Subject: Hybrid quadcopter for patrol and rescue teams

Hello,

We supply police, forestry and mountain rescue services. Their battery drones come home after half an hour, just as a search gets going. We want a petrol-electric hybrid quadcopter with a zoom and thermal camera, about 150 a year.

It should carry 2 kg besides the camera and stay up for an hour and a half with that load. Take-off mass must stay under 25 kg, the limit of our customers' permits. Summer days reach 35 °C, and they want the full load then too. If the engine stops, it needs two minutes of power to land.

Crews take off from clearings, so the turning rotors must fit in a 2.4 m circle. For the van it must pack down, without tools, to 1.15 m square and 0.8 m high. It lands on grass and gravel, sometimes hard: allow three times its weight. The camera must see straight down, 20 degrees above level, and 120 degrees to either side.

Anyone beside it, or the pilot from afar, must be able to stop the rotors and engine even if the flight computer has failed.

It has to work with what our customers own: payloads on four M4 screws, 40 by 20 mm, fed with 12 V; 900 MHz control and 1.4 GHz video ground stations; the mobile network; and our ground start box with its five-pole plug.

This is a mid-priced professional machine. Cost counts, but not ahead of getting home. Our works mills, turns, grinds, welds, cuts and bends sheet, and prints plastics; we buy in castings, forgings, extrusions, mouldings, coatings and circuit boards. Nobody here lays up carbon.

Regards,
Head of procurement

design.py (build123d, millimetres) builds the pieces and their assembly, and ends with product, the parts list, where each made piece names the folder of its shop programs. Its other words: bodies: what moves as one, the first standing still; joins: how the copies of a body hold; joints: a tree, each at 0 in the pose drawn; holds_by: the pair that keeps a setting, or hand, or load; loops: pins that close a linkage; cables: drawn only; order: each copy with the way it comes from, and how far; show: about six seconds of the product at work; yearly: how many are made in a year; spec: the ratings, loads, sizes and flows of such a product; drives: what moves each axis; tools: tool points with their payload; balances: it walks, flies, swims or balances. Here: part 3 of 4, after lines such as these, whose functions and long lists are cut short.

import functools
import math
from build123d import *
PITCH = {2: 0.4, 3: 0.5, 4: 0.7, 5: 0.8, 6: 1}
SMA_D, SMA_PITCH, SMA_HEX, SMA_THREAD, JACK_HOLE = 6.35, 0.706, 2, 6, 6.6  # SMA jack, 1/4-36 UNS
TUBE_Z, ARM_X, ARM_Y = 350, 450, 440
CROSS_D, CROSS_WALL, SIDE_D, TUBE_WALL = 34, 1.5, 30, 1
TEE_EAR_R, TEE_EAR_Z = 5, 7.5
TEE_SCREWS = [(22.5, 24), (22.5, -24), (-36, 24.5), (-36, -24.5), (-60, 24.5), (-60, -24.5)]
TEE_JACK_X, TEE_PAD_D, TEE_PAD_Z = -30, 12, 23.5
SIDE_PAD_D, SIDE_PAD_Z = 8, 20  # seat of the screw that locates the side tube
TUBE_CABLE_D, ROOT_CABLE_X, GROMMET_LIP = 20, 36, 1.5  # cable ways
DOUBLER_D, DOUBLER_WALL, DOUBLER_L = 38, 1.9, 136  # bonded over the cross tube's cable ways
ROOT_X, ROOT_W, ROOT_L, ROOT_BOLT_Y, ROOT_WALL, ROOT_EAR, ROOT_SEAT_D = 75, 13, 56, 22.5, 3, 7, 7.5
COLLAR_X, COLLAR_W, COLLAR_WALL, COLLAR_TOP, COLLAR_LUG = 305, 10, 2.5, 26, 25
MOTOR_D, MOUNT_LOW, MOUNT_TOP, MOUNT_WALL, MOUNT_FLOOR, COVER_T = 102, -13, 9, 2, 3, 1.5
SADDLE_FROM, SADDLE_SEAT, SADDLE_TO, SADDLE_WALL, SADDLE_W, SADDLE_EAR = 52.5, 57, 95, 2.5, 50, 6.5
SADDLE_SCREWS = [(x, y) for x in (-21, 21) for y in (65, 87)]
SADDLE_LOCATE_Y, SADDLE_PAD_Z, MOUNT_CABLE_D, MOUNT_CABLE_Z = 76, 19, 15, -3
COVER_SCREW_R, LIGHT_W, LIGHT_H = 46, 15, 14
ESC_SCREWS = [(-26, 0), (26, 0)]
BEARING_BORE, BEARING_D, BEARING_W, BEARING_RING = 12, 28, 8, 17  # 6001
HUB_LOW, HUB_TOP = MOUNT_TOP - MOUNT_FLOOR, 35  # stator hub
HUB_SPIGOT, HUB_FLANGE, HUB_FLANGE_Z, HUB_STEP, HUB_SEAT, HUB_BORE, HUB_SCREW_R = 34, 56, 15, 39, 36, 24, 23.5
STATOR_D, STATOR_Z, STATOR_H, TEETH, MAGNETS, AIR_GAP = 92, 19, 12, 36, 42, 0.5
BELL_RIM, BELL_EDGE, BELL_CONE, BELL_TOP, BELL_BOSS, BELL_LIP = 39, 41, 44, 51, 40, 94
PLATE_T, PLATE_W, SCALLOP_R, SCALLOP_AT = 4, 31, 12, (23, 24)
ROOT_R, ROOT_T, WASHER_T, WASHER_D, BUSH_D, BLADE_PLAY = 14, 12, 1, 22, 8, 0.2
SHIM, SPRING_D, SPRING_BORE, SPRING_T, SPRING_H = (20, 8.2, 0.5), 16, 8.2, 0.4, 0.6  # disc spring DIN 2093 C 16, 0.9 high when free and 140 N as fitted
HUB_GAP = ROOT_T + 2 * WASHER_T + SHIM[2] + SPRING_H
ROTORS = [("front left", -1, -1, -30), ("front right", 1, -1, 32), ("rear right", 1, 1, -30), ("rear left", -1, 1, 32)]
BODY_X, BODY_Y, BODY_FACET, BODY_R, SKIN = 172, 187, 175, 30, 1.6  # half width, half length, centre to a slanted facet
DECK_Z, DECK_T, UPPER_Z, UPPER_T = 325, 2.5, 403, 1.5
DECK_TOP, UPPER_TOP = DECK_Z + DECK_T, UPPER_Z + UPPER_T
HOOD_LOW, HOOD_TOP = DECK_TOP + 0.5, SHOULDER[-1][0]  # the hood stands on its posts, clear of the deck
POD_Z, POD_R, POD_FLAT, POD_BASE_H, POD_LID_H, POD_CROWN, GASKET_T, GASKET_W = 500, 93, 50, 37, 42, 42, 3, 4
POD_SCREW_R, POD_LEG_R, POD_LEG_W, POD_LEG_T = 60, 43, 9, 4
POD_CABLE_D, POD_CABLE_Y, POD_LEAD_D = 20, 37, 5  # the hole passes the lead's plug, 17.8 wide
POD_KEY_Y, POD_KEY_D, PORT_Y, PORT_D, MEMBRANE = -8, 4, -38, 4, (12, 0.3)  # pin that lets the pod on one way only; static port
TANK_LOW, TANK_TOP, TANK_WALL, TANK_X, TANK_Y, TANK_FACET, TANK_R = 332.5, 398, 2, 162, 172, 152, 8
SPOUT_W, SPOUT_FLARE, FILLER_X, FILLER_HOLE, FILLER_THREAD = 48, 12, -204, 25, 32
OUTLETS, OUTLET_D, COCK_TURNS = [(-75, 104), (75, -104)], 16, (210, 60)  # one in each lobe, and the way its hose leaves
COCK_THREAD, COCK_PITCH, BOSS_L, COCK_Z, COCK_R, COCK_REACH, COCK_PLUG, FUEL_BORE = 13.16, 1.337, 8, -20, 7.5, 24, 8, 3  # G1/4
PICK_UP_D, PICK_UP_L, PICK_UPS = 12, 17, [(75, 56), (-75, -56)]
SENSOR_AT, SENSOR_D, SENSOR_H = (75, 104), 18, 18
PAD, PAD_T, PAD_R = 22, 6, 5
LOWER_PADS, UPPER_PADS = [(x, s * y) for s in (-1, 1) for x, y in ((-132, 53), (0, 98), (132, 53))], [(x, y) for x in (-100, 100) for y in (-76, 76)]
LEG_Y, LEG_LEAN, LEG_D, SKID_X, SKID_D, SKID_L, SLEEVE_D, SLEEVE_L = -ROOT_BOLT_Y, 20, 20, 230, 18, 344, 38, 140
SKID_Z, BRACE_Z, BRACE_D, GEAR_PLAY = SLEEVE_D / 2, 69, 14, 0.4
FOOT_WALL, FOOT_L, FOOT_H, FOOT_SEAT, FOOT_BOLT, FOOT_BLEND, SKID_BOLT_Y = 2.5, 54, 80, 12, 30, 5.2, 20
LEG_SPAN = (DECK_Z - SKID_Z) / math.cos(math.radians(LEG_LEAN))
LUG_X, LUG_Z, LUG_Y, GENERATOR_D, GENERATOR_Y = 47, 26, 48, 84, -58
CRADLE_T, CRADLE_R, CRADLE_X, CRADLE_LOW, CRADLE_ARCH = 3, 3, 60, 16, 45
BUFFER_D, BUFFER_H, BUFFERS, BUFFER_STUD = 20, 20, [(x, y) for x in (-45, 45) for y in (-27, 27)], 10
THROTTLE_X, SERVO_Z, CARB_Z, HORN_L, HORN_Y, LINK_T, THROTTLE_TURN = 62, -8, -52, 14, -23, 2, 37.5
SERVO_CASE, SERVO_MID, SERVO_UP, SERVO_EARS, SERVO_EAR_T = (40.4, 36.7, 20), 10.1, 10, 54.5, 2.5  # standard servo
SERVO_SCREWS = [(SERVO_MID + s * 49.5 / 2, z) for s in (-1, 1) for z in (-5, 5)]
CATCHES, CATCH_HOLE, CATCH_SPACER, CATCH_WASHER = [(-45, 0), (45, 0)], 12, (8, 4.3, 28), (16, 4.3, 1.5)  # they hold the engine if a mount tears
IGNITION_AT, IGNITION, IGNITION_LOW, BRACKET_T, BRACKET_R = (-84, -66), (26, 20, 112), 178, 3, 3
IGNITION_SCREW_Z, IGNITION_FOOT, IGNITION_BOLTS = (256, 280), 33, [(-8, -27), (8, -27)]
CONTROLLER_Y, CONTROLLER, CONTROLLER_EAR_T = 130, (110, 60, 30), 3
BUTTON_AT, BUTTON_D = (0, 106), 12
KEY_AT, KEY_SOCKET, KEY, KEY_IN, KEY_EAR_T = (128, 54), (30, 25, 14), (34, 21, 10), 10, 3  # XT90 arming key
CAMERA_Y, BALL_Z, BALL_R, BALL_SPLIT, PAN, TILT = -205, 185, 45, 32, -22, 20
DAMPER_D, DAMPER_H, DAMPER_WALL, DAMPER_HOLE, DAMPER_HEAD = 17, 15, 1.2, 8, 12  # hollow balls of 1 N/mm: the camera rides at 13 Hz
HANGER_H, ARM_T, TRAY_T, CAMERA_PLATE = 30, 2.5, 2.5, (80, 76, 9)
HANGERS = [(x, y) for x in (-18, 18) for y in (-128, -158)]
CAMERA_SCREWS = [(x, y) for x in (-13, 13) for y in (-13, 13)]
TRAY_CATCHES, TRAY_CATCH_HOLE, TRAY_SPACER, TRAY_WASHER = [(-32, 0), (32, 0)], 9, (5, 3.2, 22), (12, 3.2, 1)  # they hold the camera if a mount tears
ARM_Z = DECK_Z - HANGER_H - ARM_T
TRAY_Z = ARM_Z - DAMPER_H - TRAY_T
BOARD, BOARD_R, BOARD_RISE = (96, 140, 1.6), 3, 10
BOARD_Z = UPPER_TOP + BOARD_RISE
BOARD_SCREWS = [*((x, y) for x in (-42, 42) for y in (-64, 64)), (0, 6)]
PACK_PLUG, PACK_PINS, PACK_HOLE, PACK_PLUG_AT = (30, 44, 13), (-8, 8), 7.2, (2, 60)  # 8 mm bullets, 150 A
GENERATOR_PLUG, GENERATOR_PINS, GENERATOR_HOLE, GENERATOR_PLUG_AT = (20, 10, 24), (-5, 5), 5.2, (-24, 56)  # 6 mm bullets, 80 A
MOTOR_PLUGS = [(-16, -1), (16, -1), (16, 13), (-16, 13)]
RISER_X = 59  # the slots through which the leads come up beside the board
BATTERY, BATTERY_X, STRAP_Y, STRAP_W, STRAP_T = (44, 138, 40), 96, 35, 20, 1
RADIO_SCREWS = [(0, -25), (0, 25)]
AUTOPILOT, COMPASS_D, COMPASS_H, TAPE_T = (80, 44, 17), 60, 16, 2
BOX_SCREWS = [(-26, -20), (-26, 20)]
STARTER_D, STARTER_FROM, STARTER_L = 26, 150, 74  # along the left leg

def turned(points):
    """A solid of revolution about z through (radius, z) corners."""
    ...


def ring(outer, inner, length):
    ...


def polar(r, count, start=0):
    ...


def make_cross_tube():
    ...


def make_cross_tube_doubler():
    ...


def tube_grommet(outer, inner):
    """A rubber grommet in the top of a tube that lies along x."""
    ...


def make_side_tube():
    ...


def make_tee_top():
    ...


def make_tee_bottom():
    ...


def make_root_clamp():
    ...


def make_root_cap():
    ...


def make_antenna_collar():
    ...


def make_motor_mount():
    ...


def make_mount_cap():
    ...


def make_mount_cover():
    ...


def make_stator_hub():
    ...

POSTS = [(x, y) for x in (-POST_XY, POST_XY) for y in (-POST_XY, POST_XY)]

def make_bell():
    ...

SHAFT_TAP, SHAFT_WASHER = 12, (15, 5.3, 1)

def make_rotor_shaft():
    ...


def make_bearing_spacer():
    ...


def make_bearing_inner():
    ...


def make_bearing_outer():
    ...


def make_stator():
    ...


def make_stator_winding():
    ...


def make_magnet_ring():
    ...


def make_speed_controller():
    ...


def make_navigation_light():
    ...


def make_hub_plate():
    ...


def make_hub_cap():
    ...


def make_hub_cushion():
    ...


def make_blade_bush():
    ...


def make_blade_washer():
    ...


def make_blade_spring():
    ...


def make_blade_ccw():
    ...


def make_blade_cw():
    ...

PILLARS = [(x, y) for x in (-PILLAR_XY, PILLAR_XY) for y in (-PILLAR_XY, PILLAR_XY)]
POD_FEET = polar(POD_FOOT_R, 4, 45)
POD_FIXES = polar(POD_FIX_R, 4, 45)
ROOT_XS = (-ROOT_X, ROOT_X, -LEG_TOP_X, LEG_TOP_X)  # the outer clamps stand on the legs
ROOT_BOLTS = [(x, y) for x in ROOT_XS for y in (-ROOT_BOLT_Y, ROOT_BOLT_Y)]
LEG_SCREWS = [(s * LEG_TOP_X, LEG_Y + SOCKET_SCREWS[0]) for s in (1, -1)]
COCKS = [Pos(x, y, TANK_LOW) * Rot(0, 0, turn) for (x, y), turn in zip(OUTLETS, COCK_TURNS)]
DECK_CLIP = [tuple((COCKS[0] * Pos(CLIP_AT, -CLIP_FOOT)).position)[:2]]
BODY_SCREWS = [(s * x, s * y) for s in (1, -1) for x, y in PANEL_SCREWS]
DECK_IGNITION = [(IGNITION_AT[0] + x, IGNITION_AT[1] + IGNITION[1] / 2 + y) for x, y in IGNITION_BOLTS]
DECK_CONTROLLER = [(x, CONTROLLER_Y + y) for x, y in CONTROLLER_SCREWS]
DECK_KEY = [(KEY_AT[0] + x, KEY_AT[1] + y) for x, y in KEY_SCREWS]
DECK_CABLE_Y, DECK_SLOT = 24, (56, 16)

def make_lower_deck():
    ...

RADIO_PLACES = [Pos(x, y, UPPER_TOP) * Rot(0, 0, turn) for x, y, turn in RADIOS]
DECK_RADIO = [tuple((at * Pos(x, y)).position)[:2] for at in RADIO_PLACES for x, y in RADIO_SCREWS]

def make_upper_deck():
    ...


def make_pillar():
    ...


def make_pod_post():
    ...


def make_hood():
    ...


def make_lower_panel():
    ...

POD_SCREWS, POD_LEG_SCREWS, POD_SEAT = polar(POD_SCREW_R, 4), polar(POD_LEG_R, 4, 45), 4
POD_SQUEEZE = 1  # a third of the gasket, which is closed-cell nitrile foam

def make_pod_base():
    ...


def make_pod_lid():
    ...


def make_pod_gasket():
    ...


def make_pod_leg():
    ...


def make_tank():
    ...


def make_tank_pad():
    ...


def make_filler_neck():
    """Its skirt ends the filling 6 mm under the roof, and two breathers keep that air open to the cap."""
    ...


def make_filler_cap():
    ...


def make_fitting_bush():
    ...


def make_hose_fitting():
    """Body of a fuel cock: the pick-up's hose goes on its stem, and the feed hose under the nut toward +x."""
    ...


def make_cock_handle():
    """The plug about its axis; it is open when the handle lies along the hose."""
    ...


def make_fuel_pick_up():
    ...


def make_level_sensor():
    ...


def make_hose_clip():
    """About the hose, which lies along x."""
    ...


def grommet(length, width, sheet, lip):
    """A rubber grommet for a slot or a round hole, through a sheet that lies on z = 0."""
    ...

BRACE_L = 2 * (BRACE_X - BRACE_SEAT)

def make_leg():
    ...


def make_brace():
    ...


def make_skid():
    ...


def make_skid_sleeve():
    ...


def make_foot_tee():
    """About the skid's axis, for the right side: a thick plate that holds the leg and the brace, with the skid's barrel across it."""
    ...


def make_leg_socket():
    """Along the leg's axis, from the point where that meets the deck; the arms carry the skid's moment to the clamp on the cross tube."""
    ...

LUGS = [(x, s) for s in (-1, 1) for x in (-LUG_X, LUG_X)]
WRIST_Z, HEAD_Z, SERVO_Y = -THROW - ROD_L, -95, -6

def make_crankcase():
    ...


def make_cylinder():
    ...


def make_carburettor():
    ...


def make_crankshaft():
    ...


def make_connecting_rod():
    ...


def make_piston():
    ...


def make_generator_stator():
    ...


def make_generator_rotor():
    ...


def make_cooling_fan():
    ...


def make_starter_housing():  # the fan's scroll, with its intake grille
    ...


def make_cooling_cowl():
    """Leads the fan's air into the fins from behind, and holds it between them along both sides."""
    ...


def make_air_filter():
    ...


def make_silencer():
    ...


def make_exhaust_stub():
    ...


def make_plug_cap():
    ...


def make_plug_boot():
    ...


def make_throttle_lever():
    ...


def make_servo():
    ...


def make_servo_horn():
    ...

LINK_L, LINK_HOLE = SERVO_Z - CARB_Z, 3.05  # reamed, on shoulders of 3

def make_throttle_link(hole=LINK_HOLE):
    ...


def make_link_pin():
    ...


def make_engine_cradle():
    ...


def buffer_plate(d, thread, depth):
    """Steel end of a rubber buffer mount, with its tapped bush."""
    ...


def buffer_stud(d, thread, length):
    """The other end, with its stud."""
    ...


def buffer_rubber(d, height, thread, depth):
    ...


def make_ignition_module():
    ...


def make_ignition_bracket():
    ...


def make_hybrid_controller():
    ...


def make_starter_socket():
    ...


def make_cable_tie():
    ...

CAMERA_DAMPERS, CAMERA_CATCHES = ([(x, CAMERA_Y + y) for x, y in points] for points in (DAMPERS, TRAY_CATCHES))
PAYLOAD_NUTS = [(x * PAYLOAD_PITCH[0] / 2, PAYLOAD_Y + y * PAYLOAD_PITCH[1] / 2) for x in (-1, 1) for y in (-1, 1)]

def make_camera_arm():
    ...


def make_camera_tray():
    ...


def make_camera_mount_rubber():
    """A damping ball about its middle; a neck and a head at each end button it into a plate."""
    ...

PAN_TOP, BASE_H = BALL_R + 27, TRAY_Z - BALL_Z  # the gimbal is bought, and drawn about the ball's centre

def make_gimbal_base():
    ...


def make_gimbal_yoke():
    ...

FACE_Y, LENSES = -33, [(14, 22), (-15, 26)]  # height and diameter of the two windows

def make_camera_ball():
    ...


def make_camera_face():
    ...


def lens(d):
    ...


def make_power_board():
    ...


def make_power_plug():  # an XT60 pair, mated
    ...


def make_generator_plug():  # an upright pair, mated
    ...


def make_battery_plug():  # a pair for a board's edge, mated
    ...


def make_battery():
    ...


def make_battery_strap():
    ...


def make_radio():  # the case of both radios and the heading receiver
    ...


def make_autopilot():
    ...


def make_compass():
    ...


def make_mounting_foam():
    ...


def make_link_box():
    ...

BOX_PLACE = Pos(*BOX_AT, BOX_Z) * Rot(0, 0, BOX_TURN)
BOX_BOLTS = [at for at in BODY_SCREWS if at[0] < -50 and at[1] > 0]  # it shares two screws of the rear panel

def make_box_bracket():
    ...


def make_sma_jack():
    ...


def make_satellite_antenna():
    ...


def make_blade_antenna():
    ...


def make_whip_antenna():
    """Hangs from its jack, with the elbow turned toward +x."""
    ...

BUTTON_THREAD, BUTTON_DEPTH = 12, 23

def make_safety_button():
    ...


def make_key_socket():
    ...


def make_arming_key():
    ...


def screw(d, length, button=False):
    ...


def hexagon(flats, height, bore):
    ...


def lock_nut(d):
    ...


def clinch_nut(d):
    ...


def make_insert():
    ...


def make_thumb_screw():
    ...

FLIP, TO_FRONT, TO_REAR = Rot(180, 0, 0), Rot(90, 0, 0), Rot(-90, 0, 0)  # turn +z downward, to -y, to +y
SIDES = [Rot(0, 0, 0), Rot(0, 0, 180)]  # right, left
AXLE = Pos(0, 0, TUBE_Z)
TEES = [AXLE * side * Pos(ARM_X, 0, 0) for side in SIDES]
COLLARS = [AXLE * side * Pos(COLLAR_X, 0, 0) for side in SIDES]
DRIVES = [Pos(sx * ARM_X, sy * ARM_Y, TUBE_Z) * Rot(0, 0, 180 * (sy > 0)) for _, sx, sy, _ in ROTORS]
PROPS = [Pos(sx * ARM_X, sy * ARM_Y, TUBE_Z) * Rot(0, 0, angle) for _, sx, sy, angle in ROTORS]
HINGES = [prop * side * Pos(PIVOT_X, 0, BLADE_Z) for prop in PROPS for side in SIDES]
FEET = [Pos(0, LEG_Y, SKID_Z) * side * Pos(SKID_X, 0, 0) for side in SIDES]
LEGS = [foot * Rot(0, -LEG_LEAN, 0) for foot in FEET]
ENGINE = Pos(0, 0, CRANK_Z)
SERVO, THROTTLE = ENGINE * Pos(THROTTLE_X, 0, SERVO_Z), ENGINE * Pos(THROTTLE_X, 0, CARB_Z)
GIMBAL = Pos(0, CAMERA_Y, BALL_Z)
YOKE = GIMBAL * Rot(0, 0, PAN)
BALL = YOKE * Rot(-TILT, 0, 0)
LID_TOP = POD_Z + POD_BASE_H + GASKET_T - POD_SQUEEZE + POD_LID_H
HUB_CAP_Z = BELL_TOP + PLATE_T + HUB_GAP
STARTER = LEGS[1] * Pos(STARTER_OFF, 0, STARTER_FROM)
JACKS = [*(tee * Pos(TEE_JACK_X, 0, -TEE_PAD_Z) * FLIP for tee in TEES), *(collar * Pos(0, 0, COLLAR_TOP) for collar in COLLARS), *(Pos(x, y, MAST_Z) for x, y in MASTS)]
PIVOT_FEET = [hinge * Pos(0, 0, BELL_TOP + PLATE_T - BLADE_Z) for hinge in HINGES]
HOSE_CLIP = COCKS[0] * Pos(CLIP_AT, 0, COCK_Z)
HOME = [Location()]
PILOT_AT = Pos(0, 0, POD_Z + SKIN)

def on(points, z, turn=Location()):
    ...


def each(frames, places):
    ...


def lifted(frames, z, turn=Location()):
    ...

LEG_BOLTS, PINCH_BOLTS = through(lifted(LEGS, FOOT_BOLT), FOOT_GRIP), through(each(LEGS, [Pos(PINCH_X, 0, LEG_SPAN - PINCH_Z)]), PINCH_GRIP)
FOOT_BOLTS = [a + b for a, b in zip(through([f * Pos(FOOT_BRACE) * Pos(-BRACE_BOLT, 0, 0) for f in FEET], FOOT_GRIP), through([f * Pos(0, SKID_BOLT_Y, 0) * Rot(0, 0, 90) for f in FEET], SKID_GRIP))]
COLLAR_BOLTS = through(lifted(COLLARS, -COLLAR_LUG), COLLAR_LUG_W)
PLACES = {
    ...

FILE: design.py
    "Root grommet": each([AXLE], on([(-ROOT_CABLE_X, 0), (ROOT_CABLE_X, 0)], 0)),
    "Root clamp": [AXLE * Pos(x, 0, 0) * FLIP for x in ROOT_XS],
    "Root cap": [AXLE * Pos(x, 0, 0) for x in ROOT_XS],
    "Root bolt": on(ROOT_BOLTS, TUBE_Z + ROOT_EAR),
    "Root nut": on(ROOT_BOLTS[:4], DECK_Z, FLIP),
    "Frame locating screw": [Pos(0, 0, DECK_Z) * FLIP, *each(TEES, [Pos(TEE_JACK_X, 0, TEE_PAD_Z)])],
    "Side grommet": each(TEES, [Rot(0, -90, 0) * Rot(0, 0, 90)]),
    "Side tube": TEES,
    "Tee top": TEES,
    "Tee bottom": each(TEES, [FLIP]),
    "Tee locating screw": each(TEES, [Pos(0, 0, SIDE_PAD_Z), FLIP * Pos(0, 0, SIDE_PAD_Z)]),
    "Tee screw": each(TEES, on(TEE_SCREWS, TEE_EAR_Z)),
    "Antenna collar": COLLARS,
    "Collar screw": COLLAR_BOLTS[0],
    "Collar nut": COLLAR_BOLTS[1],
    "Motor mount": DRIVES,
    "Mount cap": each(DRIVES, [Rot(0, 180, 0)]),
    "Cap screw": each(DRIVES, on(SADDLE_SCREWS, -SADDLE_EAR, FLIP)),
    "Mount locating screw": each(DRIVES, [Pos(0, SADDLE_LOCATE_Y, SADDLE_PAD_Z)]),
    "Mount cover": lifted(DRIVES, MOUNT_LOW - COVER_T),
    "Cover screw": each(DRIVES, on(polar(COVER_SCREW_R, 4, 45), MOUNT_LOW - COVER_T, FLIP)),
    "Speed controller": lifted(DRIVES, MOUNT_LOW),
    "Controller screw": each(DRIVES, on(ESC_SCREWS, MOUNT_LOW - COVER_T, FLIP)),
    "Navigation light": DRIVES,
    "Stator hub": DRIVES,
    "Stator screw": each(DRIVES, on(polar(HUB_SCREW_R, 4, 45), HUB_LOW, FLIP)),
    "Stator": lifted(DRIVES, STATOR_Z),
    "Stator winding": lifted(DRIVES, STATOR_Z),
    "Bearing outer ring": each(DRIVES, [Pos(0, 0, HUB_LOW), Pos(0, 0, HUB_TOP - BEARING_W)]),
    "Bearing inner ring": each(DRIVES, [Pos(0, 0, HUB_LOW), Pos(0, 0, HUB_TOP - BEARING_W)]),
    "Bearing spacer": lifted(DRIVES, HUB_LOW + BEARING_W),
    "Rotor shaft": PROPS,
    "Bell": PROPS,
    "Magnet ring": PROPS,
    "Shaft washer": lifted(PROPS, HUB_LOW - SHAFT_WASHER[2]),
    "Shaft screw": lifted(PROPS, HUB_LOW - SHAFT_WASHER[2], FLIP),
    "Hub plate": lifted(PROPS, BELL_TOP),
    "Hub cap": lifted(PROPS, HUB_CAP_Z),
    "Hub cushion": each(PROPS, on(POSTS, BELL_TOP + PLATE_T)),
    "Hub screw": each(PROPS, on(POSTS, HUB_CAP_Z + PLATE_T)),
    "Blade CCW": HINGES[0:2] + HINGES[4:6],
    "Blade CW": HINGES[2:4] + HINGES[6:8],
    "Blade bush": PIVOT_FEET,
    "Blade washer": each(HINGES, [Pos(0, 0, -ROOT_T / 2 - WASHER_T), Pos(0, 0, ROOT_T / 2)]),
    "Blade shim": lifted(HINGES, ROOT_T / 2 + WASHER_T),
    "Blade spring": lifted(PIVOT_FEET, HUB_GAP - SPRING_H),
    "Pivot bolt": lifted(PIVOT_FEET, HUB_GAP + PLATE_T),
    "Pivot nut": lifted(PIVOT_FEET, -PLATE_T, FLIP),
    "Leg": lifted(LEGS, FOOT_SEAT),
    "Leg socket": lifted(LEGS, LEG_SPAN),
    "Socket screw": on(LEG_SCREWS, DECK_TOP),
    "Foot tee": FEET,
    "Skid": each(FEET, [Pos(0, -SKID_L / 2, 0) * TO_REAR * Rot(0, 0, 90)]),
    "Skid sleeve": each(FEET, [Pos(0, -SKID_L / 2, 0) * TO_REAR, Pos(0, SKID_L / 2, 0) * TO_FRONT]),
    "Brace": [Pos(-BRACE_L / 2, LEG_Y, BRACE_Z) * Rot(0, 90, 0)],
    "Leg bolt": LEG_BOLTS[0],
    "Pinch screw": PINCH_BOLTS[0],
    "Leg nut": LEG_BOLTS[1] + PINCH_BOLTS[1],
    "Foot bolt": FOOT_BOLTS[0],
    "Foot nut": FOOT_BOLTS[1],
    **{name: [ENGINE] for name in ("Crankcase", "Cylinder", "Carburettor", "Crankshaft", "Connecting rod", "Piston", "Generator stator", "Generator rotor", "Starter housing", "Cooling fan", "Cooling cowl",
                                     "Air filter", "Silencer", "Exhaust stub", "Plug cap", "Plug boot", "Engine cradle")},
    "Throttle lever": [THROTTLE],
    "Throttle servo": [SERVO],
    "Servo horn": [SERVO],
    "Servo screw": [SERVO * Pos(x, SERVO_Y - SERVO_EAR_T, z) * TO_FRONT for x, z in SERVO_SCREWS],
    "Throttle link": [SERVO * Pos(HORN_L, HORN_Y - 0.2, -LINK_L / 2) * TO_FRONT * Rot(0, 0, 90)],
    "Link pin": each([SERVO, THROTTLE], [Pos(HORN_L, HORN_Y, 0) * TO_FRONT]),
    "Engine screw": [ENGINE * Pos(x, s * (LUG_Y + CRADLE_T), LUG_Z) * Rot(-90 * s, 0, 0) for x, s in LUGS],
    "Engine mount rubber": on(BUFFERS, DECK_Z - BUFFER_H),
    "Engine mount plate": on(BUFFERS, DECK_Z - BUFFER_H),
    "Engine mount stud": on(BUFFERS, DECK_Z),
    "Engine mount screw": on(BUFFERS, DECK_Z - BUFFER_H - CRADLE_T, FLIP),
    "Ignition module": [Pos(*IGNITION_AT, IGNITION_LOW)],
    "Ignition bracket": [Pos(IGNITION_AT[0], IGNITION_AT[1] + IGNITION[1] / 2, DECK_Z)],
    "Ignition screw": [Pos(IGNITION_AT[0], IGNITION_AT[1] + IGNITION[1] / 2 + BRACKET_T, z) * TO_REAR for z in IGNITION_SCREW_Z],
    "Bracket screw": on(DECK_IGNITION, DECK_Z - BRACKET_T, FLIP),
    "Deck nut M3": on(DECK_IGNITION + DECK_KEY + DECK_CLIP, DECK_TOP),
    "Deck nut M4": on(DECK_CONTROLLER + [(0, 0)], DECK_TOP),
    "Deck nut M6": on(BUFFERS, DECK_TOP),
    "Engine catch bolt": on(CATCHES, DECK_Z - CATCH_SPACER[2] - CATCH_WASHER[2], FLIP),
    "Engine catch spacer": on(CATCHES, DECK_Z, FLIP),
    "Engine catch washer": on(CATCHES, DECK_Z - CATCH_SPACER[2], FLIP),
    "Engine catch nut": on(CATCHES, DECK_TOP),
    "Key socket": [Pos(*KEY_AT, DECK_Z)],
    "Arming key": [Pos(*KEY_AT, DECK_Z)],
    "Key screw": on(DECK_KEY, DECK_Z - KEY_EAR_T, FLIP),
    "Hybrid controller": [Pos(0, CONTROLLER_Y, DECK_Z)],
    "Rectifier screw": on(DECK_CONTROLLER, DECK_Z - CONTROLLER_EAR_T, FLIP),
    "Safety button": [Pos(*BUTTON_AT, HOOD_TOP) * FLIP],
    "Button nut": [Pos(*BUTTON_AT, HOOD_TOP - SKIN) * FLIP],
    "Starter socket": [STARTER],
    "Cable tie": [LEGS[1] * Pos(0, 0, STARTER_FROM + 38)],
    "Camera standoff": on(HANGERS, DECK_Z - HANGER_H),
    "Standoff screw": on(HANGERS, DECK_TOP) + on(HANGERS, ARM_Z, FLIP),
    "Camera arm": [Pos(0, 0, ARM_Z)],
    "Camera tray": [Pos(0, CAMERA_Y, TRAY_Z)],
    "Camera mount rubber": on(CAMERA_DAMPERS, ARM_Z - DAMPER_H / 2),
    "Payload nut": on(PAYLOAD_NUTS, ARM_Z + ARM_T),
    "Camera catch bolt": on(CAMERA_CATCHES, ARM_Z - TRAY_SPACER[2] - TRAY_WASHER[2], FLIP),
    "Camera catch spacer": on(CAMERA_CATCHES, ARM_Z, FLIP),
    "Camera catch washer": on(CAMERA_CATCHES, ARM_Z - TRAY_SPACER[2], FLIP),
    "Camera catch nut": on(CAMERA_CATCHES, ARM_Z + ARM_T),
    "Gimbal screw": each([GIMBAL], on(CAMERA_SCREWS, BASE_H + TRAY_T)),
    "Gimbal base": [GIMBAL],
    "Gimbal yoke": [YOKE],
    "Camera ball": [BALL],
    "Camera face": [BALL],
    "Zoom lens": [BALL * Pos(0, FACE_Y, LENSES[0][0]) * TO_FRONT],
    "Thermal lens": [BALL * Pos(0, FACE_Y, LENSES[1][0]) * TO_FRONT],
    "Tank": HOME,
    "Tank pad": on(LOWER_PADS, DECK_TOP) + on(UPPER_PADS, UPPER_Z - PAD_T),
    "Filler neck": [Pos(FILLER_X, 0, TANK_TOP)],
    "Filler cap": [Pos(FILLER_X, 0, TANK_TOP)],
    "Fitting bush": on([*OUTLETS, SENSOR_AT], TANK_LOW),
    "Hose fitting": COCKS,
    "Cock handle": lifted(COCKS, COCK_Z),
    "Fuel pick-up": [Pos(x, y, TANK_LOW + TANK_WALL + PICK_UP_D / 2) * side for (x, y), side in zip(PICK_UPS, SIDES)],
    "Level sensor": [Pos(*SENSOR_AT, TANK_LOW)],
    "Hose clip": [HOSE_CLIP],
    "Clip screw": on(DECK_CLIP, DECK_Z - 2, FLIP),
    "Riser grommet": on([(-RISER_X, 0), (RISER_X, 0)], UPPER_Z, Rot(0, 0, 90)),
    "Deck grommet": on([(0, -DECK_CABLE_Y), (0, DECK_CABLE_Y)], DECK_Z),
    "Pod grommet": [Pos(0, POD_CABLE_Y, HOOD_TOP) * FLIP, Pos(0, POD_CABLE_Y, POD_Z)],
    "Pillar": on(PILLARS, DECK_TOP),
    "Pillar screw": on(PILLARS, DECK_Z, FLIP) + on(PILLARS, UPPER_TOP),
    "Upper deck": [Pos(0, 0, UPPER_Z)],
    "Pod post": on(POD_FEET, UPPER_TOP),
    "Post screw": on(POD_FEET, UPPER_Z, FLIP),
    "Power board": [Pos(0, 0, BOARD_Z)],
    "Board standoff": on(BOARD_SCREWS, UPPER_TOP),
    "Board screw": on(BOARD_SCREWS, UPPER_Z, FLIP) + on(BOARD_SCREWS, BOARD_Z + BOARD[2]),
    "Power plug": [Pos(x, y, BOARD_Z + BOARD[2]) * SIDES[x < 0] for x, y in MOTOR_PLUGS],
    "Generator plug": on([GENERATOR_PLUG_AT], BOARD_Z + BOARD[2]),
    "Battery plug": on([PACK_PLUG_AT], BOARD_Z + BOARD[2]),
    "Battery": on([(-BATTERY_X, 0), (BATTERY_X, 0)], UPPER_TOP),
    "Battery strap": on([(x, y) for x in (-BATTERY_X, BATTERY_X) for y in (-STRAP_Y, STRAP_Y)], UPPER_TOP),
    "Control radio": RADIO_PLACES[:1],
    "Heading receiver": RADIO_PLACES[1:2],
    "Video radio": RADIO_PLACES[2:],
    "Radio screw": on(DECK_RADIO, UPPER_Z, FLIP),
    "Lower panel": SIDES,
    "Panel insert": on(BODY_SCREWS, DECK_TOP, FLIP),
    "Panel screw": on([at for at in BODY_SCREWS if at not in BOX_BOLTS], DECK_Z, FLIP),
    "Box bracket screw": on(BOX_BOLTS, DECK_Z - BRACKET_T, FLIP),
    "Hood": HOME,
    "Link box": [BOX_PLACE],
    "Box bracket": [BOX_PLACE],
    "Box screw": each([BOX_PLACE], on(BOX_SCREWS, -BRACKET_T, FLIP)),
    "Pod leg": [Pos(0, 0, HOOD_TOP) * Rot(0, 0, 45 + 90 * k) for k in range(4)],
    "Thumb screw": on(POD_FEET, HOOD_TOP + POD_LEG_T),
    "Pod foot screw": on(POD_FIXES, HOOD_TOP - SKIN, FLIP),
    "Vent membrane": [PILOT_AT * Pos(0, PORT_Y, 0)],
    "Pod base": [Pos(0, 0, POD_Z)],
    "Pod gasket": [Pos(0, 0, POD_Z + POD_BASE_H - POD_SQUEEZE / 2)],
    "Pod lid": [Pos(0, 0, LID_TOP) * FLIP],
    "Pod insert": on(POD_LEG_SCREWS, POD_Z, FLIP) + on(POD_SCREWS, POD_Z + POD_BASE_H, FLIP),
    "Pod screw": on(POD_LEG_SCREWS, POD_Z - POD_LEG_T, FLIP) + on(POD_SCREWS, POD_Z + POD_BASE_H - POD_SEAT, FLIP),
    "Autopilot": [PILOT_AT * Pos(0, 0, TAPE_T)],
    "Compass": [Pos(0, 0, LID_TOP - SKIN - TAPE_T) * FLIP],
    "Mounting foam": [PILOT_AT, Pos(0, 0, LID_TOP - SKIN) * FLIP],
    "SMA jack": JACKS,
    "Jack nut": lifted(JACKS[2:4], -COLLAR_WALL, FLIP * Rot(0, 0, 30)) + lifted(JACKS[4:], -SKIN, FLIP),
    "Whip antenna": each(TEES, [Pos(TEE_JACK_X, 0, -TEE_PAD_Z - SMA_HEX) * Rot(0, 0, 180)]),
    "Satellite antenna": JACKS[2:4],
    "Blade antenna": lifted(JACKS[4:], SMA_HEX),
}


def fitted(name, piece):
    return [at * piece for at in PLACES[name]]

SCREWS = {  # thread, length, button head
    "Root bolt": (4, 40, False), "Frame locating screw": (4, 10, True), "Tee locating screw": (4, 6, True), "Tee screw": (3, 14, False), "Collar screw": (3, 16, False),
    "Cap screw": (3, 12, False), "Mount locating screw": (4, 6, True), "Cover screw": (3, 8, True), "Controller screw": (3, 6, True),
    "Stator screw": (4, 8, True), "Shaft screw": (5, 10, True), "Hub screw": (3, 30, True), "Pivot bolt": (5, 30, True),
    "Socket screw": (4, 12, True), "Leg bolt": (3, 30, False), "Pinch screw": (3, 16, False), "Foot bolt": (3, 30, False), "Servo screw": (4, 8, True),
    "Engine screw": (5, 12, False), "Engine mount screw": (6, 8, True), "Ignition screw": (3, 8, True), "Bracket screw": (3, 8, True),
    "Rectifier screw": (4, 8, True), "Standoff screw": (4, 10, True),
    "Gimbal screw": (3, 8, True), "Pillar screw": (4, 12, True), "Post screw": (4, 12, True), "Board screw": (3, 6, True),
    "Radio screw": (3, 8, True), "Panel screw": (3, 8, True), "Box bracket screw": (3, 10, True), "Box screw": (3, 8, True), "Pod screw": (3, 8, False),
    "Engine catch bolt": (4, 35, True), "Camera catch bolt": (3, 30, True), "Key screw": (3, 8, True), "Clip screw": (3, 8, True), "Pod foot screw": (3, 6, True)}
NUTS = {"Root nut": 4, "Collar nut": 3, "Pivot nut": 5, "Leg nut": 3, "Foot nut": 3}

if __name__ == "__main__":
    assembly = Compound(children=[
        *fitted("Lower deck", make_lower_deck()),  # Lower deck
        *fitted("Cross tube", make_cross_tube()),  # Cross tube
        *fitted("Cross tube doubler", make_cross_tube_doubler()),  # Cross tube doubler
        *fitted("Root grommet", tube_grommet(DOUBLER_D, CROSS_D - 2 * CROSS_WALL)),  # Root grommet
        *fitted("Root clamp", make_root_clamp()),  # Root clamp
        *fitted("Root cap", make_root_cap()),  # Root cap
        *fitted("Root bolt", screw(*SCREWS["Root bolt"])),  # Root bolt
        *fitted("Root nut", lock_nut(NUTS["Root nut"])),  # Root nut
        *fitted("Frame locating screw", screw(*SCREWS["Frame locating screw"])),  # Frame locating screw
        *fitted("Side tube", make_side_tube()),  # Side tube
        *fitted("Side grommet", tube_grommet(SIDE_D, SIDE_D - 2 * TUBE_WALL)),  # Side grommet
        *fitted("Tee top", make_tee_top()),  # Tee top
        *fitted("Tee bottom", make_tee_bottom()),  # Tee bottom
        *fitted("Tee locating screw", screw(*SCREWS["Tee locating screw"])),  # Tee locating screw
        *fitted("Tee screw", screw(*SCREWS["Tee screw"])),  # Tee screw
        *fitted("Antenna collar", make_antenna_collar()),  # Antenna collar
        *fitted("Collar screw", screw(*SCREWS["Collar screw"])),  # Collar screw
        *fitted("Collar nut", lock_nut(NUTS["Collar nut"])),  # Collar nut
        *fitted("Motor mount", make_motor_mount()),  # Motor mount
        *fitted("Mount cap", make_mount_cap()),  # Mount cap
        *fitted("Cap screw", screw(*SCREWS["Cap screw"])),  # Cap screw
        *fitted("Mount locating screw", screw(*SCREWS["Mount locating screw"])),  # Mount locating screw
        *fitted("Mount cover", make_mount_cover()),  # Mount cover
        *fitted("Cover screw", screw(*SCREWS["Cover screw"])),  # Cover screw
        *fitted("Speed controller", make_speed_controller()),  # Speed controller
        *fitted("Controller screw", screw(*SCREWS["Controller screw"])),  # Controller screw
        *fitted("Navigation light", make_navigation_light()),  # Navigation light
        *fitted("Stator hub", make_stator_hub()),  # Stator hub
        *fitted("Stator screw", screw(*SCREWS["Stator screw"])),  # Stator screw
        *fitted("Stator", make_stator()),  # Stator
        *fitted("Stator winding", make_stator_winding()),  # Stator winding
        *fitted("Bearing outer ring", make_bearing_outer()),  # Bearing outer ring
        *fitted("Bearing inner ring", make_bearing_inner()),  # Bearing inner ring
        *fitted("Bearing spacer", make_bearing_spacer()),  # Bearing spacer
        *fitted("Rotor shaft", make_rotor_shaft()),  # Rotor shaft
        *fitted("Bell", make_bell()),  # Bell
        *fitted("Magnet ring", make_magnet_ring()),  # Magnet ring
        *fitted("Shaft washer", ring(*SHAFT_WASHER)),  # Shaft washer
        *fitted("Shaft screw", screw(*SCREWS["Shaft screw"])),  # Shaft screw
        *fitted("Hub plate", make_hub_plate()),  # Hub plate
        *fitted("Hub cap", make_hub_cap()),  # Hub cap
        *fitted("Hub cushion", make_hub_cushion()),  # Hub cushion
        *fitted("Hub screw", screw(*SCREWS["Hub screw"])),  # Hub screw
        *fitted("Blade CCW", make_blade_ccw()),  # Blade CCW
        *fitted("Blade CW", make_blade_cw()),  # Blade CW
        *fitted("Blade bush", make_blade_bush()),  # Blade bush
        *fitted("Blade washer", make_blade_washer()),  # Blade washer
        *fitted("Blade shim", ring(*SHIM)),  # Blade shim
        *fitted("Blade spring", make_blade_spring()),  # Blade spring
        *fitted("Pivot bolt", screw(*SCREWS["Pivot bolt"])),  # Pivot bolt
        *fitted("Pivot nut", lock_nut(NUTS["Pivot nut"])),  # Pivot nut
        *fitted("Leg", make_leg()),  # Leg
        *fitted("Leg socket", make_leg_socket()),  # Leg socket
        *fitted("Socket screw", screw(*SCREWS["Socket screw"])),  # Socket screw
        *fitted("Foot tee", make_foot_tee()),  # Foot tee
        *fitted("Skid", make_skid()),  # Skid
        *fitted("Skid sleeve", make_skid_sleeve()),  # Skid sleeve
        *fitted("Brace", make_brace()),  # Brace
        *fitted("Leg bolt", screw(*SCREWS["Leg bolt"])),  # Leg bolt
        *fitted("Pinch screw", screw(*SCREWS["Pinch screw"])),  # Pinch screw
        *fitted("Leg nut", lock_nut(NUTS["Leg nut"])),  # Leg nut
        *fitted("Foot bolt", screw(*SCREWS["Foot bolt"])),  # Foot bolt
        *fitted("Foot nut", lock_nut(NUTS["Foot nut"])),  # Foot nut
        *fitted("Crankcase", make_crankcase()),  # Crankcase
        *fitted("Cylinder", make_cylinder()),  # Cylinder
        *fitted("Carburettor", make_carburettor()),  # Carburettor
        *fitted("Crankshaft", make_crankshaft()),  # Crankshaft
        *fitted("Connecting rod", make_connecting_rod()),  # Connecting rod
        *fitted("Piston", make_piston()),  # Piston
        *fitted("Generator stator", make_generator_stator()),  # Generator stator
        *fitted("Generator rotor", make_generator_rotor()),  # Generator rotor
        *fitted("Starter housing", make_starter_housing()),  # Starter housing
        *fitted("Cooling fan", make_cooling_fan()),  # Cooling fan
        *fitted("Cooling cowl", make_cooling_cowl()),  # Cooling cowl
        *fitted("Air filter", make_air_filter()),  # Air filter
        *fitted("Silencer", make_silencer()),  # Silencer
        *fitted("Exhaust stub", make_exhaust_stub()),  # Exhaust stub
        *fitted("Plug cap", make_plug_cap()),  # Plug cap
        *fitted("Plug boot", make_plug_boot()),  # Plug boot
        *fitted("Engine cradle", make_engine_cradle()),  # Engine cradle
        *fitted("Throttle lever", make_throttle_lever()),  # Throttle lever
        *fitted("Throttle servo", make_servo()),  # Throttle servo
        *fitted("Servo horn", make_servo_horn()),  # Servo horn
        *fitted("Servo screw", screw(*SCREWS["Servo screw"])),  # Servo screw
        *fitted("Throttle link", make_throttle_link()),  # Throttle link
        *fitted("Link pin", make_link_pin()),  # Link pin
        *fitted("Engine screw", screw(*SCREWS["Engine screw"])),  # Engine screw
        *fitted("Engine mount rubber", buffer_rubber(BUFFER_D, BUFFER_H, 6, 6)),  # Engine mount rubber
        *fitted("Engine mount plate", buffer_plate(BUFFER_D, 6, 6)),  # Engine mount plate
        *fitted("Engine mount stud", buffer_stud(BUFFER_D, 6, BUFFER_STUD)),  # Engine mount stud
        *fitted("Engine mount screw", screw(*SCREWS["Engine mount screw"])),  # Engine mount screw
        *fitted("Ignition module", make_ignition_module()),  # Ignition module
        *fitted("Ignition bracket", make_ignition_bracket()),  # Ignition bracket
        *fitted("Ignition screw", screw(*SCREWS["Ignition screw"])),  # Ignition screw
        *fitted("Bracket screw", screw(*SCREWS["Bracket screw"])),  # Bracket screw
        *fitted("Deck nut M3", clinch_nut(3)),  # Deck nut M3
        *fitted("Deck nut M4", clinch_nut(4)),  # Deck nut M4
        *fitted("Deck nut M6", clinch_nut(6)),  # Deck nut M6
        *fitted("Engine catch bolt", screw(*SCREWS["Engine catch bolt"])),  # Engine catch bolt
        *fitted("Engine catch spacer", ring(*CATCH_SPACER)),  # Engine catch spacer
        *fitted("Engine catch washer", ring(*CATCH_WASHER)),  # Engine catch washer
        *fitted("Engine catch nut", clinch_nut(4)),  # Engine catch nut
        *fitted("Key socket", make_key_socket()),  # Key socket
        *fitted("Arming key", make_arming_key()),  # Arming key
        *fitted("Key screw", screw(*SCREWS["Key screw"])),  # Key screw
        *fitted("Hybrid controller", make_hybrid_controller()),  # Hybrid controller
        *fitted("Rectifier screw", screw(*SCREWS["Rectifier screw"])),  # Rectifier screw
        *fitted("Safety button", make_safety_button()),  # Safety button
        *fitted("Button nut", hexagon(14, 2, BUTTON_D)),  # Button nut
        *fitted("Starter socket", make_starter_socket()),  # Starter socket
        *fitted("Cable tie", make_cable_tie()),  # Cable tie
        *fitted("Camera standoff", hexagon(7, HANGER_H, 4)),  # Camera standoff
        *fitted("Standoff screw", screw(*SCREWS["Standoff screw"])),  # Standoff screw
        *fitted("Camera arm", make_camera_arm()),  # Camera arm
        *fitted("Camera tray", make_camera_tray()),  # Camera tray
        *fitted("Camera mount rubber", make_camera_mount_rubber()),  # Camera mount rubber
        *fitted("Payload nut", clinch_nut(4)),  # Payload nut
        *fitted("Camera catch bolt", screw(*SCREWS["Camera catch bolt"])),  # Camera catch bolt
        *fitted("Camera catch spacer", ring(*TRAY_SPACER)),  # Camera catch spacer
        *fitted("Camera catch washer", ring(*TRAY_WASHER)),  # Camera catch washer
        *fitted("Camera catch nut", clinch_nut(3)),  # Camera catch nut
        *fitted("Gimbal screw", screw(*SCREWS["Gimbal screw"])),  # Gimbal screw
        *fitted("Gimbal base", make_gimbal_base()),  # Gimbal base
        *fitted("Gimbal yoke", make_gimbal_yoke()),  # Gimbal yoke
        *fitted("Camera ball", make_camera_ball()),  # Camera ball
        *fitted("Camera face", make_camera_face()),  # Camera face
        *fitted("Zoom lens", lens(LENSES[0][1])),  # Zoom lens
        *fitted("Thermal lens", lens(LENSES[1][1])),  # Thermal lens
        *fitted("Tank", make_tank()),  # Tank
        *fitted("Tank pad", make_tank_pad()),  # Tank pad
        *fitted("Filler neck", make_filler_neck()),  # Filler neck
        *fitted("Filler cap", make_filler_cap()),  # Filler cap
        *fitted("Hose fitting", make_hose_fitting()),  # Hose fitting
        *fitted("Fitting bush", make_fitting_bush()),  # Fitting bush
        *fitted("Cock handle", make_cock_handle()),  # Cock handle
        *fitted("Fuel pick-up", make_fuel_pick_up()),  # Fuel pick-up
        *fitted("Level sensor", make_level_sensor()),  # Level sensor
        *fitted("Hose clip", make_hose_clip()),  # Hose clip
        *fitted("Clip screw", screw(*SCREWS["Clip screw"])),  # Clip screw
        *fitted("Deck grommet", grommet(*DECK_SLOT, DECK_T, GROMMET_LIP)),  # Deck grommet
        *fitted("Riser grommet", grommet(*DECK_SLOT, UPPER_T, GROMMET_LIP)),  # Riser grommet
        *fitted("Pod grommet", grommet(POD_CABLE_D, POD_CABLE_D, SKIN, (POD_CABLE_D - POD_LEAD_D) / 2)),  # Pod grommet
        *fitted("Pillar", make_pillar()),  # Pillar
        *fitted("Pillar screw", screw(*SCREWS["Pillar screw"])),  # Pillar screw
        *fitted("Upper deck", make_upper_deck()),  # Upper deck
        *fitted("Pod post", make_pod_post()),  # Pod post
        *fitted("Post screw", screw(*SCREWS["Post screw"])),  # Post screw
        *fitted("Power board", make_power_board()),  # Power board
        *fitted("Board standoff", hexagon(5.5, BOARD_RISE, 3)),  # Board standoff
        *fitted("Board screw", screw(*SCREWS["Board screw"])),  # Board screw
        *fitted("Power plug", make_power_plug()),  # Power plug
        *fitted("Generator plug", make_generator_plug()),  # Generator plug
        *fitted("Battery plug", make_battery_plug()),  # Battery plug
        *fitted("Battery", make_battery()),  # Battery
        *fitted("Battery strap", make_battery_strap()),  # Battery strap
        *fitted("Control radio", make_radio()),  # Control radio
        *fitted("Heading receiver", make_radio()),  # Heading receiver
        *fitted("Video radio", make_radio()),  # Video radio
        *fitted("Radio screw", screw(*SCREWS["Radio screw"])),  # Radio screw
        *fitted("Lower panel", make_lower_panel()),  # Lower panel
        *fitted("Panel insert", make_insert()),  # Panel insert
        *fitted("Panel screw", screw(*SCREWS["Panel screw"])),  # Panel screw
        *fitted("Box bracket screw", screw(*SCREWS["Box bracket screw"])),  # Box bracket screw
        *fitted("Hood", make_hood()),  # Hood
        *fitted("Link box", make_link_box()),  # Link box
        *fitted("Box bracket", make_box_bracket()),  # Box bracket
        *fitted("Box screw", screw(*SCREWS["Box screw"])),  # Box screw
        *fitted("Pod leg", make_pod_leg()),  # Pod leg
        *fitted("Thumb screw", make_thumb_screw()),  # Thumb screw
        *fitted("Pod foot screw", screw(*SCREWS["Pod foot screw"])),  # Pod foot screw
        *fitted("Vent membrane", turned([(0, 0), (MEMBRANE[0] / 2, 0), (MEMBRANE[0] / 2, MEMBRANE[1]), (0, MEMBRANE[1])])),  # Vent membrane
        *fitted("Pod base", make_pod_base()),  # Pod base
        *fitted("Pod gasket", make_pod_gasket()),  # Pod gasket
        *fitted("Pod lid", make_pod_lid()),  # Pod lid
        *fitted("Pod insert", make_insert()),  # Pod insert
        *fitted("Pod screw", screw(*SCREWS["Pod screw"])),  # Pod screw
        *fitted("Autopilot", make_autopilot()),  # Autopilot
        *fitted("Compass", make_compass()),  # Compass
        *fitted("Mounting foam", make_mounting_foam()),  # Mounting foam
        *fitted("SMA jack", make_sma_jack()),  # SMA jack
        *fitted("Jack nut", hexagon(8, 2, SMA_D)),  # Jack nut
        *fitted("Whip antenna", make_whip_antenna()),  # Whip antenna
        *fitted("Satellite antenna", make_satellite_antenna()),  # Satellite antenna
        *fitted("Blade antenna", make_blade_antenna()),  # Blade antenna
    ])


# ---------------------------------------------------------------- the product
def named(*kinds, part=0, of=1):
    """The copies of these pieces; with part and of, one of equal shares of each."""
    return [f"{kind}-{k + 1}" for kind in kinds for n in [len(PLACES[kind]) // of] for k in range(part * n, (part + 1) * n)]


def point(place, *at):
    return [round(v, 3) + 0.0 for v in (place * Pos(*at) if at else place).position]


def way(place, *along):
    return [round(v, 5) + 0.0 for v in (place * Pos(*along)).position - place.position]


def made(name, material, finish, **more):
    return {name: {"folder": name.lower().replace(" ", "_"), "material": material, "finish": finish, **more}}


def bought(name, sold_as, material, finish, grams, **more):
    return {name: {"bought": sold_as, "material": material, "finish": finish, "grams": grams, **more}}


def thread(d, start, end, male=False, pitch=None):
    return {"male": male, "d": d, "pitch": pitch or PITCH[d], "from": list(start), "to": list(end)}


def tapped_at(d, points, z, depth):
    return [thread(d, (x, y, z), (x, y, z + depth)) for x, y in points]


def sma(start, end, male=False):
    return [thread(SMA_D, (0, 0, start), (0, 0, end), male, SMA_PITCH)]


AL, AL_HARD, AL_SHEET, STAINLESS = "aluminium 6061-T6", "aluminium 7075-T6", "aluminium 5052-H32", "stainless steel 303"
ANODISED, CARBON = "#17181b anodised aluminium", "#2c2e32 anodised aluminium"
BLACK, WHITE, GLOSS, MATT = "#17181b paint", "#f1f3f6 paint", "#0b0d12 paint", "#1d1f23 plastic"
GENERATOR = "two-stroke petrol engine 32 cc with brushless starter motor-generator 48 V 2400 W, cooling fan and cowl, carburettor and silencer"
MOTOR = "frameless outrunner motor 9212, 36 slots, 42 magnets, 100 KV, 48 V 1500 W"
CAMERA = "two-axis gimbal with brushless servo motors and camera, zoom and thermal, 12 V 10 W"
SERVO_UNIT = "hobby servo standard 40 g, 5 V, 0.4 N m"
FILLER = "spin-weld tank neck M32 with its fuel cap, which has a two-way vent valve of 3 kPa that shuts against spills"
COCK, BLADE = "quarter-turn fuel cock G1/4 with FKM seals, pick-up stem and hose nut for 3 x 6 hose", "carbon folding propeller blade 32 x 11, sold in balanced pairs"
ARMING = "XT90-S arming plug, anti-spark, 90 A: socket in a screw-on holder, and loop key"
ENGINE_MOUNT = "rubber buffer mount 20 x 20 M6, one stud and one tapped hole"

PIECES = {
    **made("Lower deck", AL, "aluminium"), **made("Upper deck", AL, ANODISED),
    **made("Cross tube", AL, CARBON), **made("Cross tube doubler", AL, CARBON), **made("Side tube", AL, CARBON),
    **made("Root clamp", AL, ANODISED), **made("Root cap", AL, ANODISED), **made("Tee top", AL, CARBON), **made("Tee bottom", AL, CARBON),
    **made("Antenna collar", "PA12", MATT),
    **made("Motor mount", AL, ANODISED), **made("Mount cap", AL, ANODISED), **made("Mount cover", AL_SHEET, ANODISED),
    **made("Stator hub", AL, ANODISED), **made("Bell", AL, ANODISED), **made("Rotor shaft", STAINLESS, "stainless steel"), **made("Bearing spacer", STAINLESS, "stainless steel"),
    **made("Hub plate", AL_HARD, ANODISED), **made("Hub cap", AL_HARD, ANODISED), **made("Hub cushion", "TPU", "#b4cf62 plastic"),
    **made("Blade bush", STAINLESS, "stainless steel"),
    **made("Leg", AL, CARBON), **made("Brace", AL, CARBON), **made("Skid", AL, CARBON), **made("Skid sleeve", "foam", "#26282c rubber"),
    **made("Leg socket", AL, ANODISED), **made("Foot tee", AL, ANODISED),
    **made("Engine cradle", AL_SHEET, ANODISED), **made("Ignition bracket", AL_SHEET, ANODISED), **made("Throttle link", AL_SHEET, "aluminium"),
    **made("Camera arm", AL, ANODISED), **made("Camera tray", AL, ANODISED), **made("Box bracket", AL_SHEET, "#59626e anodised aluminium"),
    **made("Tank", "HDPE", "#e4ebf2 plastic"), **made("Tank pad", "rubber NBR", "black rubber"), **made("Mounting foam", "foam", "black rubber"),
    **made("Pillar", AL, "aluminium"), **made("Pod post", AL, "aluminium"), **made("Power board", "FR4", "green"),
    **made("Lower panel", "ASA", GLOSS), **made("Hood", "ASA", WHITE),
    **made("Pod leg", AL, CARBON), **made("Pod base", "PA12", WHITE), **made("Pod lid", "PA12", WHITE), **made("Pod gasket", "foam", "black rubber"),
    **bought("Stator", MOTOR, "electrical steel", "#5f7040 paint", 130), **bought("Stator winding", MOTOR, "copper", "copper", 95),
    **bought("Magnet ring", MOTOR, "steel", BLACK, 150),
    "Bearing outer ring": {"bought": "BEARING 6001"}, "Bearing inner ring": {"bought": "BEARING 6001"},
    **bought("Shaft washer", "large washer ISO 7093 M5, 15 x 1", "stainless steel", "stainless steel", 1.2),
    **bought("Blade CCW", f"{BLADE}, anticlockwise", "carbon fibre", "#222428 plastic", 58), **bought("Blade CW", f"{BLADE}, clockwise", "carbon fibre", "#222428 plastic", 58),
    **bought("Blade washer", "PTFE washer 8.4 x 22 x 1", "PTFE", "#30323a plastic", 0.7), **bought("Blade shim", "shim washer 8.2 x 20 x 0.5", "stainless steel", "stainless steel", 1),
    **bought("Blade spring", "disc spring DIN 2093 C, 16 x 8.2 x 0.4, 154 N", "stainless spring steel 301", "stainless steel", 0.47, flexible=True),
    **bought("Speed controller", "potted brushless speed controller 12S 48 V 60 A, field-oriented, CAN, with 12 V light output and XT30U (2+2) plug, 30 A and 40 A for seconds", "aluminium", "#30343c paint", 58, threads=tapped_at(3, ESC_SCREWS, 0, 6)),
    **bought("Navigation light", "LED navigation light module 12 V 1 W", "PC", "#cfe0f5 plastic", 4),
    **bought("Cylinder", GENERATOR, "aluminium", "aluminium", 620), **bought("Carburettor", GENERATOR, "aluminium", "aluminium", 170),
    **bought("Crankcase", GENERATOR, "aluminium", "aluminium", 960, threads=[
        *(thread(5, (x, s * LUG_Y, LUG_Z), (x, s * (LUG_Y - 14), LUG_Z)) for x, s in LUGS),
        *(thread(4, (THROTTLE_X + x, SERVO_Y, SERVO_Z + z), (THROTTLE_X + x, SERVO_Y + 6, SERVO_Z + z)) for x, z in SERVO_SCREWS)]),
    **bought("Crankshaft", GENERATOR, "steel", "steel", 260), **bought("Connecting rod", GENERATOR, "steel", "steel", 40), **bought("Piston", GENERATOR, "aluminium", "aluminium", 50),
    **bought("Generator stator", GENERATOR, "copper", "#4a3424 paint", 420), **bought("Generator rotor", GENERATOR, "steel", BLACK, 380),
    **bought("Starter housing", GENERATOR, "aluminium", BLACK, 95), **bought("Cooling fan", GENERATOR, "aluminium", "aluminium", 70),
    **bought("Cooling cowl", GENERATOR, "aluminium", "aluminium", 55), **bought("Air filter", GENERATOR, "PA6", MATT, 45),
    **bought("Silencer", GENERATOR, "stainless steel", "#a9adb3 paint", 300), **bought("Exhaust stub", GENERATOR, "steel", BLACK, 20),
    **bought("Plug cap", GENERATOR, "stainless steel", "stainless steel", 42), **bought("Plug boot", GENERATOR, "silicone", "black rubber", 3),
    **bought("Throttle lever", GENERATOR, "brass", "brass", 8, threads=[thread(2, (HORN_L, HORN_Y, 0), (HORN_L, HORN_Y + 3, 0))]),
    **bought("Throttle servo", SERVO_UNIT, "PA6-GF30", MATT, 38),
    **bought("Servo horn", SERVO_UNIT, "aluminium", "aluminium", 3, threads=[thread(2, (HORN_L, HORN_Y, 0), (HORN_L, HORN_Y + 3, 0))]),
    **bought("Link pin", "shoulder screw M2, shoulder 3 x 2.4", "stainless steel", "stainless steel", 0.5, threads=[thread(2, (0, 0, 0), (0, 0, -3), True)]),
    **bought("Engine mount rubber", ENGINE_MOUNT, "rubber", "black rubber", 5.6, flexible=True),
    **bought("Engine mount plate", ENGINE_MOUNT, "zinc steel", "zinc steel", 5.8, threads=tapped_at(6, [(0, 0)], 0, 6)),
    **bought("Engine mount stud", ENGINE_MOUNT, "zinc steel", "zinc steel", 6.8, threads=[thread(6, (0, 0, 0), (0, 0, BUFFER_STUD), True)]),
    **bought("Camera mount rubber", "gimbal damping ball for 150 g, 1 N/mm, 8 mm holes", "silicone", "black rubber", 1.6, flexible=True),
    **bought("Ignition module", "potted capacitor-discharge ignition module 12 V 5 W", "aluminium", "#4b4f56 paint", 130,
             threads=[thread(3, (0, IGNITION[1] / 2, z - IGNITION_LOW), (0, IGNITION[1] / 2 - 8, z - IGNITION_LOW)) for z in IGNITION_SCREW_Z]),
    **bought("Hybrid controller", "active rectifier and generator controller 48 V 60 A, finned case", "aluminium", BLACK, 330),
    **bought("Key socket", ARMING, "PA6", MATT, 16), **bought("Arming key", ARMING, "PA6", "#c0281e plastic", 12),
    **bought("Engine catch spacer", "plain round spacer M4 x 28, outside 8", "aluminium", "aluminium", 2.7), **bought("Camera catch spacer", "plain round spacer M3 x 22, outside 5", "aluminium", BLACK, 0.7),
    **bought("Engine catch washer", "penny washer M4, 16 x 1.5", "stainless steel", "stainless steel", 2.2), **bought("Camera catch washer", "penny washer M3, 12 x 1", "steel", "blackened steel", 0.8),
    **{name: {"bought": f"CLINCH M{d}"} for name, d in (("Deck nut M3", 3), ("Deck nut M4", 4), ("Deck nut M6", 6), ("Engine catch nut", 4), ("Camera catch nut", 3), ("Payload nut", 4))},
    **bought("Starter socket", "sealed five-pole cable socket 5 A with boot, for the ground start box", "PA6", MATT, 45),
    **bought("Cable tie", "cable tie 4.8 x 200", "PA6", MATT, 1, flexible=True),
    **bought("Safety button", "latching stop button 12 mm, normally closed, 60 V 1 A, with nut", "stainless steel", "#c0281e plastic", 7, threads=[thread(BUTTON_D, (0, 0, 0), (0, 0, BUTTON_THREAD), True, 0.75)]),
    **bought("Button nut", "panel nut M12 x 0.75", "brass", "nickel", 1, threads=[thread(BUTTON_D, (0, 0, 0), (0, 0, 2), False, 0.75)]),
    **bought("Camera standoff", "hexagon standoff M4 x 30", "aluminium", BLACK, 2.4, threads=tapped_at(4, [(0, 0)], 0, HANGER_H)),
    **bought("Board standoff", "hexagon standoff M3 x 10", "brass", "brass", 1.6, threads=tapped_at(3, [(0, 0)], 0, BOARD_RISE)),
    **bought("Gimbal base", CAMERA, "aluminium", BLACK, 110, threads=tapped_at(3, CAMERA_SCREWS, BASE_H, -8)), **bought("Gimbal yoke", CAMERA, "aluminium", "#2b2f37 paint", 160),
    **bought("Camera ball", CAMERA, "aluminium", "#2b2f37 paint", 250), **bought("Camera face", CAMERA, "aluminium", "#6d6c6a paint", 40),
    **bought("Zoom lens", CAMERA, "glass", "#0c1020 plastic", 5), **bought("Thermal lens", CAMERA, "glass", "#0c1020 plastic", 8),
    **bought("Filler neck", FILLER, "HDPE", MATT, 9, threads=[thread(FILLER_THREAD, (0, 0, 3), (0, 0, 18), True, 1.5)]),
    **bought("Filler cap", FILLER, "aluminium", BLACK, 35, threads=[thread(FILLER_THREAD, (0, 0, 3), (0, 0, 18), False, 1.5)]),
    **bought("Fitting bush", "spin-weld tank boss G1/4", "HDPE", "#e4ebf2 plastic", 2.2, threads=[thread(COCK_THREAD, (0, 0, -BOSS_L), (0, 0, TANK_WALL), False, COCK_PITCH)]),
    **bought("Hose fitting", COCK, "aluminium", "aluminium", 18, threads=[thread(COCK_THREAD, (0, 0, -BOSS_L), (0, 0, 0), True, COCK_PITCH)]), **bought("Cock handle", COCK, "aluminium", BLACK, 3),
    **bought("Fuel pick-up", "weighted fuel pick-up with felt filter, 12 x 17", "brass", "brass", 9), **bought("Hose clip", "P-clip with angled foot for 6 mm hose", "PA6", MATT, 1),
    **bought("Level sensor", "screw-in ultrasonic fuel level sensor G1/4 with FKM seal, 5 V 0.2 W", "aluminium", BLACK, 16, threads=[thread(COCK_THREAD, (0, 0, -BOSS_L), (0, 0, 0), True, COCK_PITCH)]),
    **bought("Deck grommet", "oval rubber grommet 56 x 16", "rubber NBR", "black rubber", 1.5), **bought("Riser grommet", "oval rubber grommet 56 x 16 for 1.5 mm sheet", "rubber NBR", "black rubber", 1.3),
    **bought("Root grommet", "rubber grommet for a 20 mm hole in a 3.5 mm wall", "rubber NBR", "black rubber", 0.8), **bought("Side grommet", "rubber grommet for a 20 mm hole in a 1 mm wall", "rubber NBR", "black rubber", 0.5),
    **bought("Pod grommet", "split rubber grommet for a 20 mm hole and a 5 mm cable", "rubber NBR", "black rubber", 1.5),
    **bought("Vent membrane", "self-adhesive breather vent 12 mm, ePTFE on a polyester backing", "PET", "white plastic", 0.05),
    **bought("Power plug", "XT60 connector pair, upright, 60 A", "PA6", "#e8b516 plastic", 7), **bought("Battery plug", "two-pole anti-spark connector pair with 8 mm bullets, right-angle, 150 A", "PA6", MATT, 38),
    **bought("Generator plug", "two-pole polarised connector pair with 6 mm bullets, upright, 80 A continuous", "PA6", MATT, 18),
    **bought("Battery", "lithium polymer pack 6S 22.2 V 4000 mAh 45C with protection board and thermistor, half of a 12S saddle pack", "lithium polymer", "#26407a plastic", 580),
    **bought("Battery strap", "hook-and-loop strap 20 x 250", "fabric", "black", 4, flexible=True),
    **{name: entry for name, sold_as in (("Control radio", "control and telemetry radio 900 MHz with two switch outputs, 12 V 3 W"), ("Heading receiver", "two-antenna RTK satellite receiver, 5 V 1 W"), ("Video radio", "video radio 1.4 GHz, 12 V 6 W"))
       for entry in bought(name, sold_as, "aluminium", "#3a3f48 paint", 55, threads=tapped_at(3, RADIO_SCREWS, 0, 8)).values()},
    **bought("Link box", "mobile-network data link in a sealed case, 12 V 4 W", "aluminium", "#141a26 paint", 130, threads=tapped_at(3, BOX_SCREWS, 0, 8)),
    **bought("Autopilot", "autopilot with inertial sensors and barometer, 5 V 3 W", "aluminium", "#d9731c paint", 75),
    **bought("Compass", "compass and satellite receiver module, 5 V 0.5 W", "ABS", MATT, 40),
    **bought("SMA jack", "bulkhead SMA jack 1/4-36 on a crimped pigtail with an MMCX plug", "brass", "gold", 3, threads=sma(0, -SMA_THREAD, True) + sma(SMA_HEX, SMA_HEX + SMA_THREAD, True)),
    **bought("Jack nut", "panel nut 1/4-36 for an SMA jack", "brass", "gold", 0.4, threads=sma(0, 2)),
    **bought("Whip antenna", "elbow whip antenna 900 MHz, SMA", "TPU sheath", MATT, 18, threads=sma(0, -SMA_THREAD)),
    **bought("Satellite antenna", "helical satellite antenna 28 x 58, SMA", "ABS", MATT, 22, threads=sma(SMA_HEX, SMA_HEX + SMA_THREAD)),
    **bought("Blade antenna", "blade antenna 1.4 GHz, 235 long, SMA", "ABS", MATT, 28, threads=sma(0, SMA_THREAD)),
    **bought("Thumb screw", "knurled thumb screw M4 x 12, tall head 13 x 11", "aluminium", CARBON, 4, threads=[thread(4, (0, 0, 0), (0, 0, -12), True)]),
    "Panel insert": {"bought": "INSERT M3x4"}, "Pod insert": {"bought": "INSERT M3x4"},
    **{name: {"bought": f"{'ISO7380' if button else 'ISO4762'} M{d}x{length}", "finish": "stainless steel" if name in ("Pivot bolt", "Mount locating screw") else "blackened steel"} for name, (d, length, button) in SCREWS.items()},
    **{name: {"bought": f"ISO10511 M{d}"} for name, d in NUTS.items()},
}

BLADES = ["Blade CCW-1", "Blade CCW-2", "Blade CW-1", "Blade CW-2", "Blade CCW-3", "Blade CCW-4", "Blade CW-3", "Blade CW-4"]
SPIN = [1, -1, 1, -1]  # anticlockwise from above, or clockwise
ROTOR_NAMES = [f"rotor {name}" for name, *_ in ROTORS]
COCK_NAMES = ["rear fuel cock", "front fuel cock"]
BLADE_NAMES = [f"blade {name} {k}" for name, *_ in ROTORS for k in (1, 2)]
TURNING = ("Rotor shaft", "Bell", "Magnet ring", "Bearing inner ring", "Bearing spacer", "Shaft washer", "Shaft screw",
           "Hub plate", "Hub cap", "Hub cushion", "Hub screw", "Blade bush", "Blade washer", "Blade shim", "Blade spring", "Pivot bolt", "Pivot nut")
FOLD, STOW, STOW_WAY = [-118, 115], 80, [1, -1, -1, 1]  # for transport, each pair of blades is swung toward the body
Y, Z, BACK_Y, BELOW = [0, 1, 0], [0, 0, 1], [0, -1, 0], [0, 0, -1]


def cable(d, finish, *points):
    """A lead along a polyline whose corners are rounded to a little over three diameters."""
    points = [Vector(*p) for p in points]
    ways = [(b - a).normalized() for a, b in zip(points, points[1:])]
    stops = [(points[0], ways[0])]
    for at, before, after in zip(points[1:], ways, ways[1:]):
        reach = 3.15 * d * math.tan(math.radians(before.get_angle(after)) / 2)
        stops += [(at - before * reach, before), (at + after * reach, after)] if reach > 1.5 else [(at, (before + after).normalized())]
    stops.append((points[-1], ways[-1]))
    kept = [stop for k, stop in enumerate(stops) if k == 0 or (stop[0] - stops[k - 1][0]).length > 0.5]
    return {"d": d, "finish": finish, "through": [["frame", [round(v, 2) for v in at], [round(v, 4) for v in along]] for at, along in kept]}
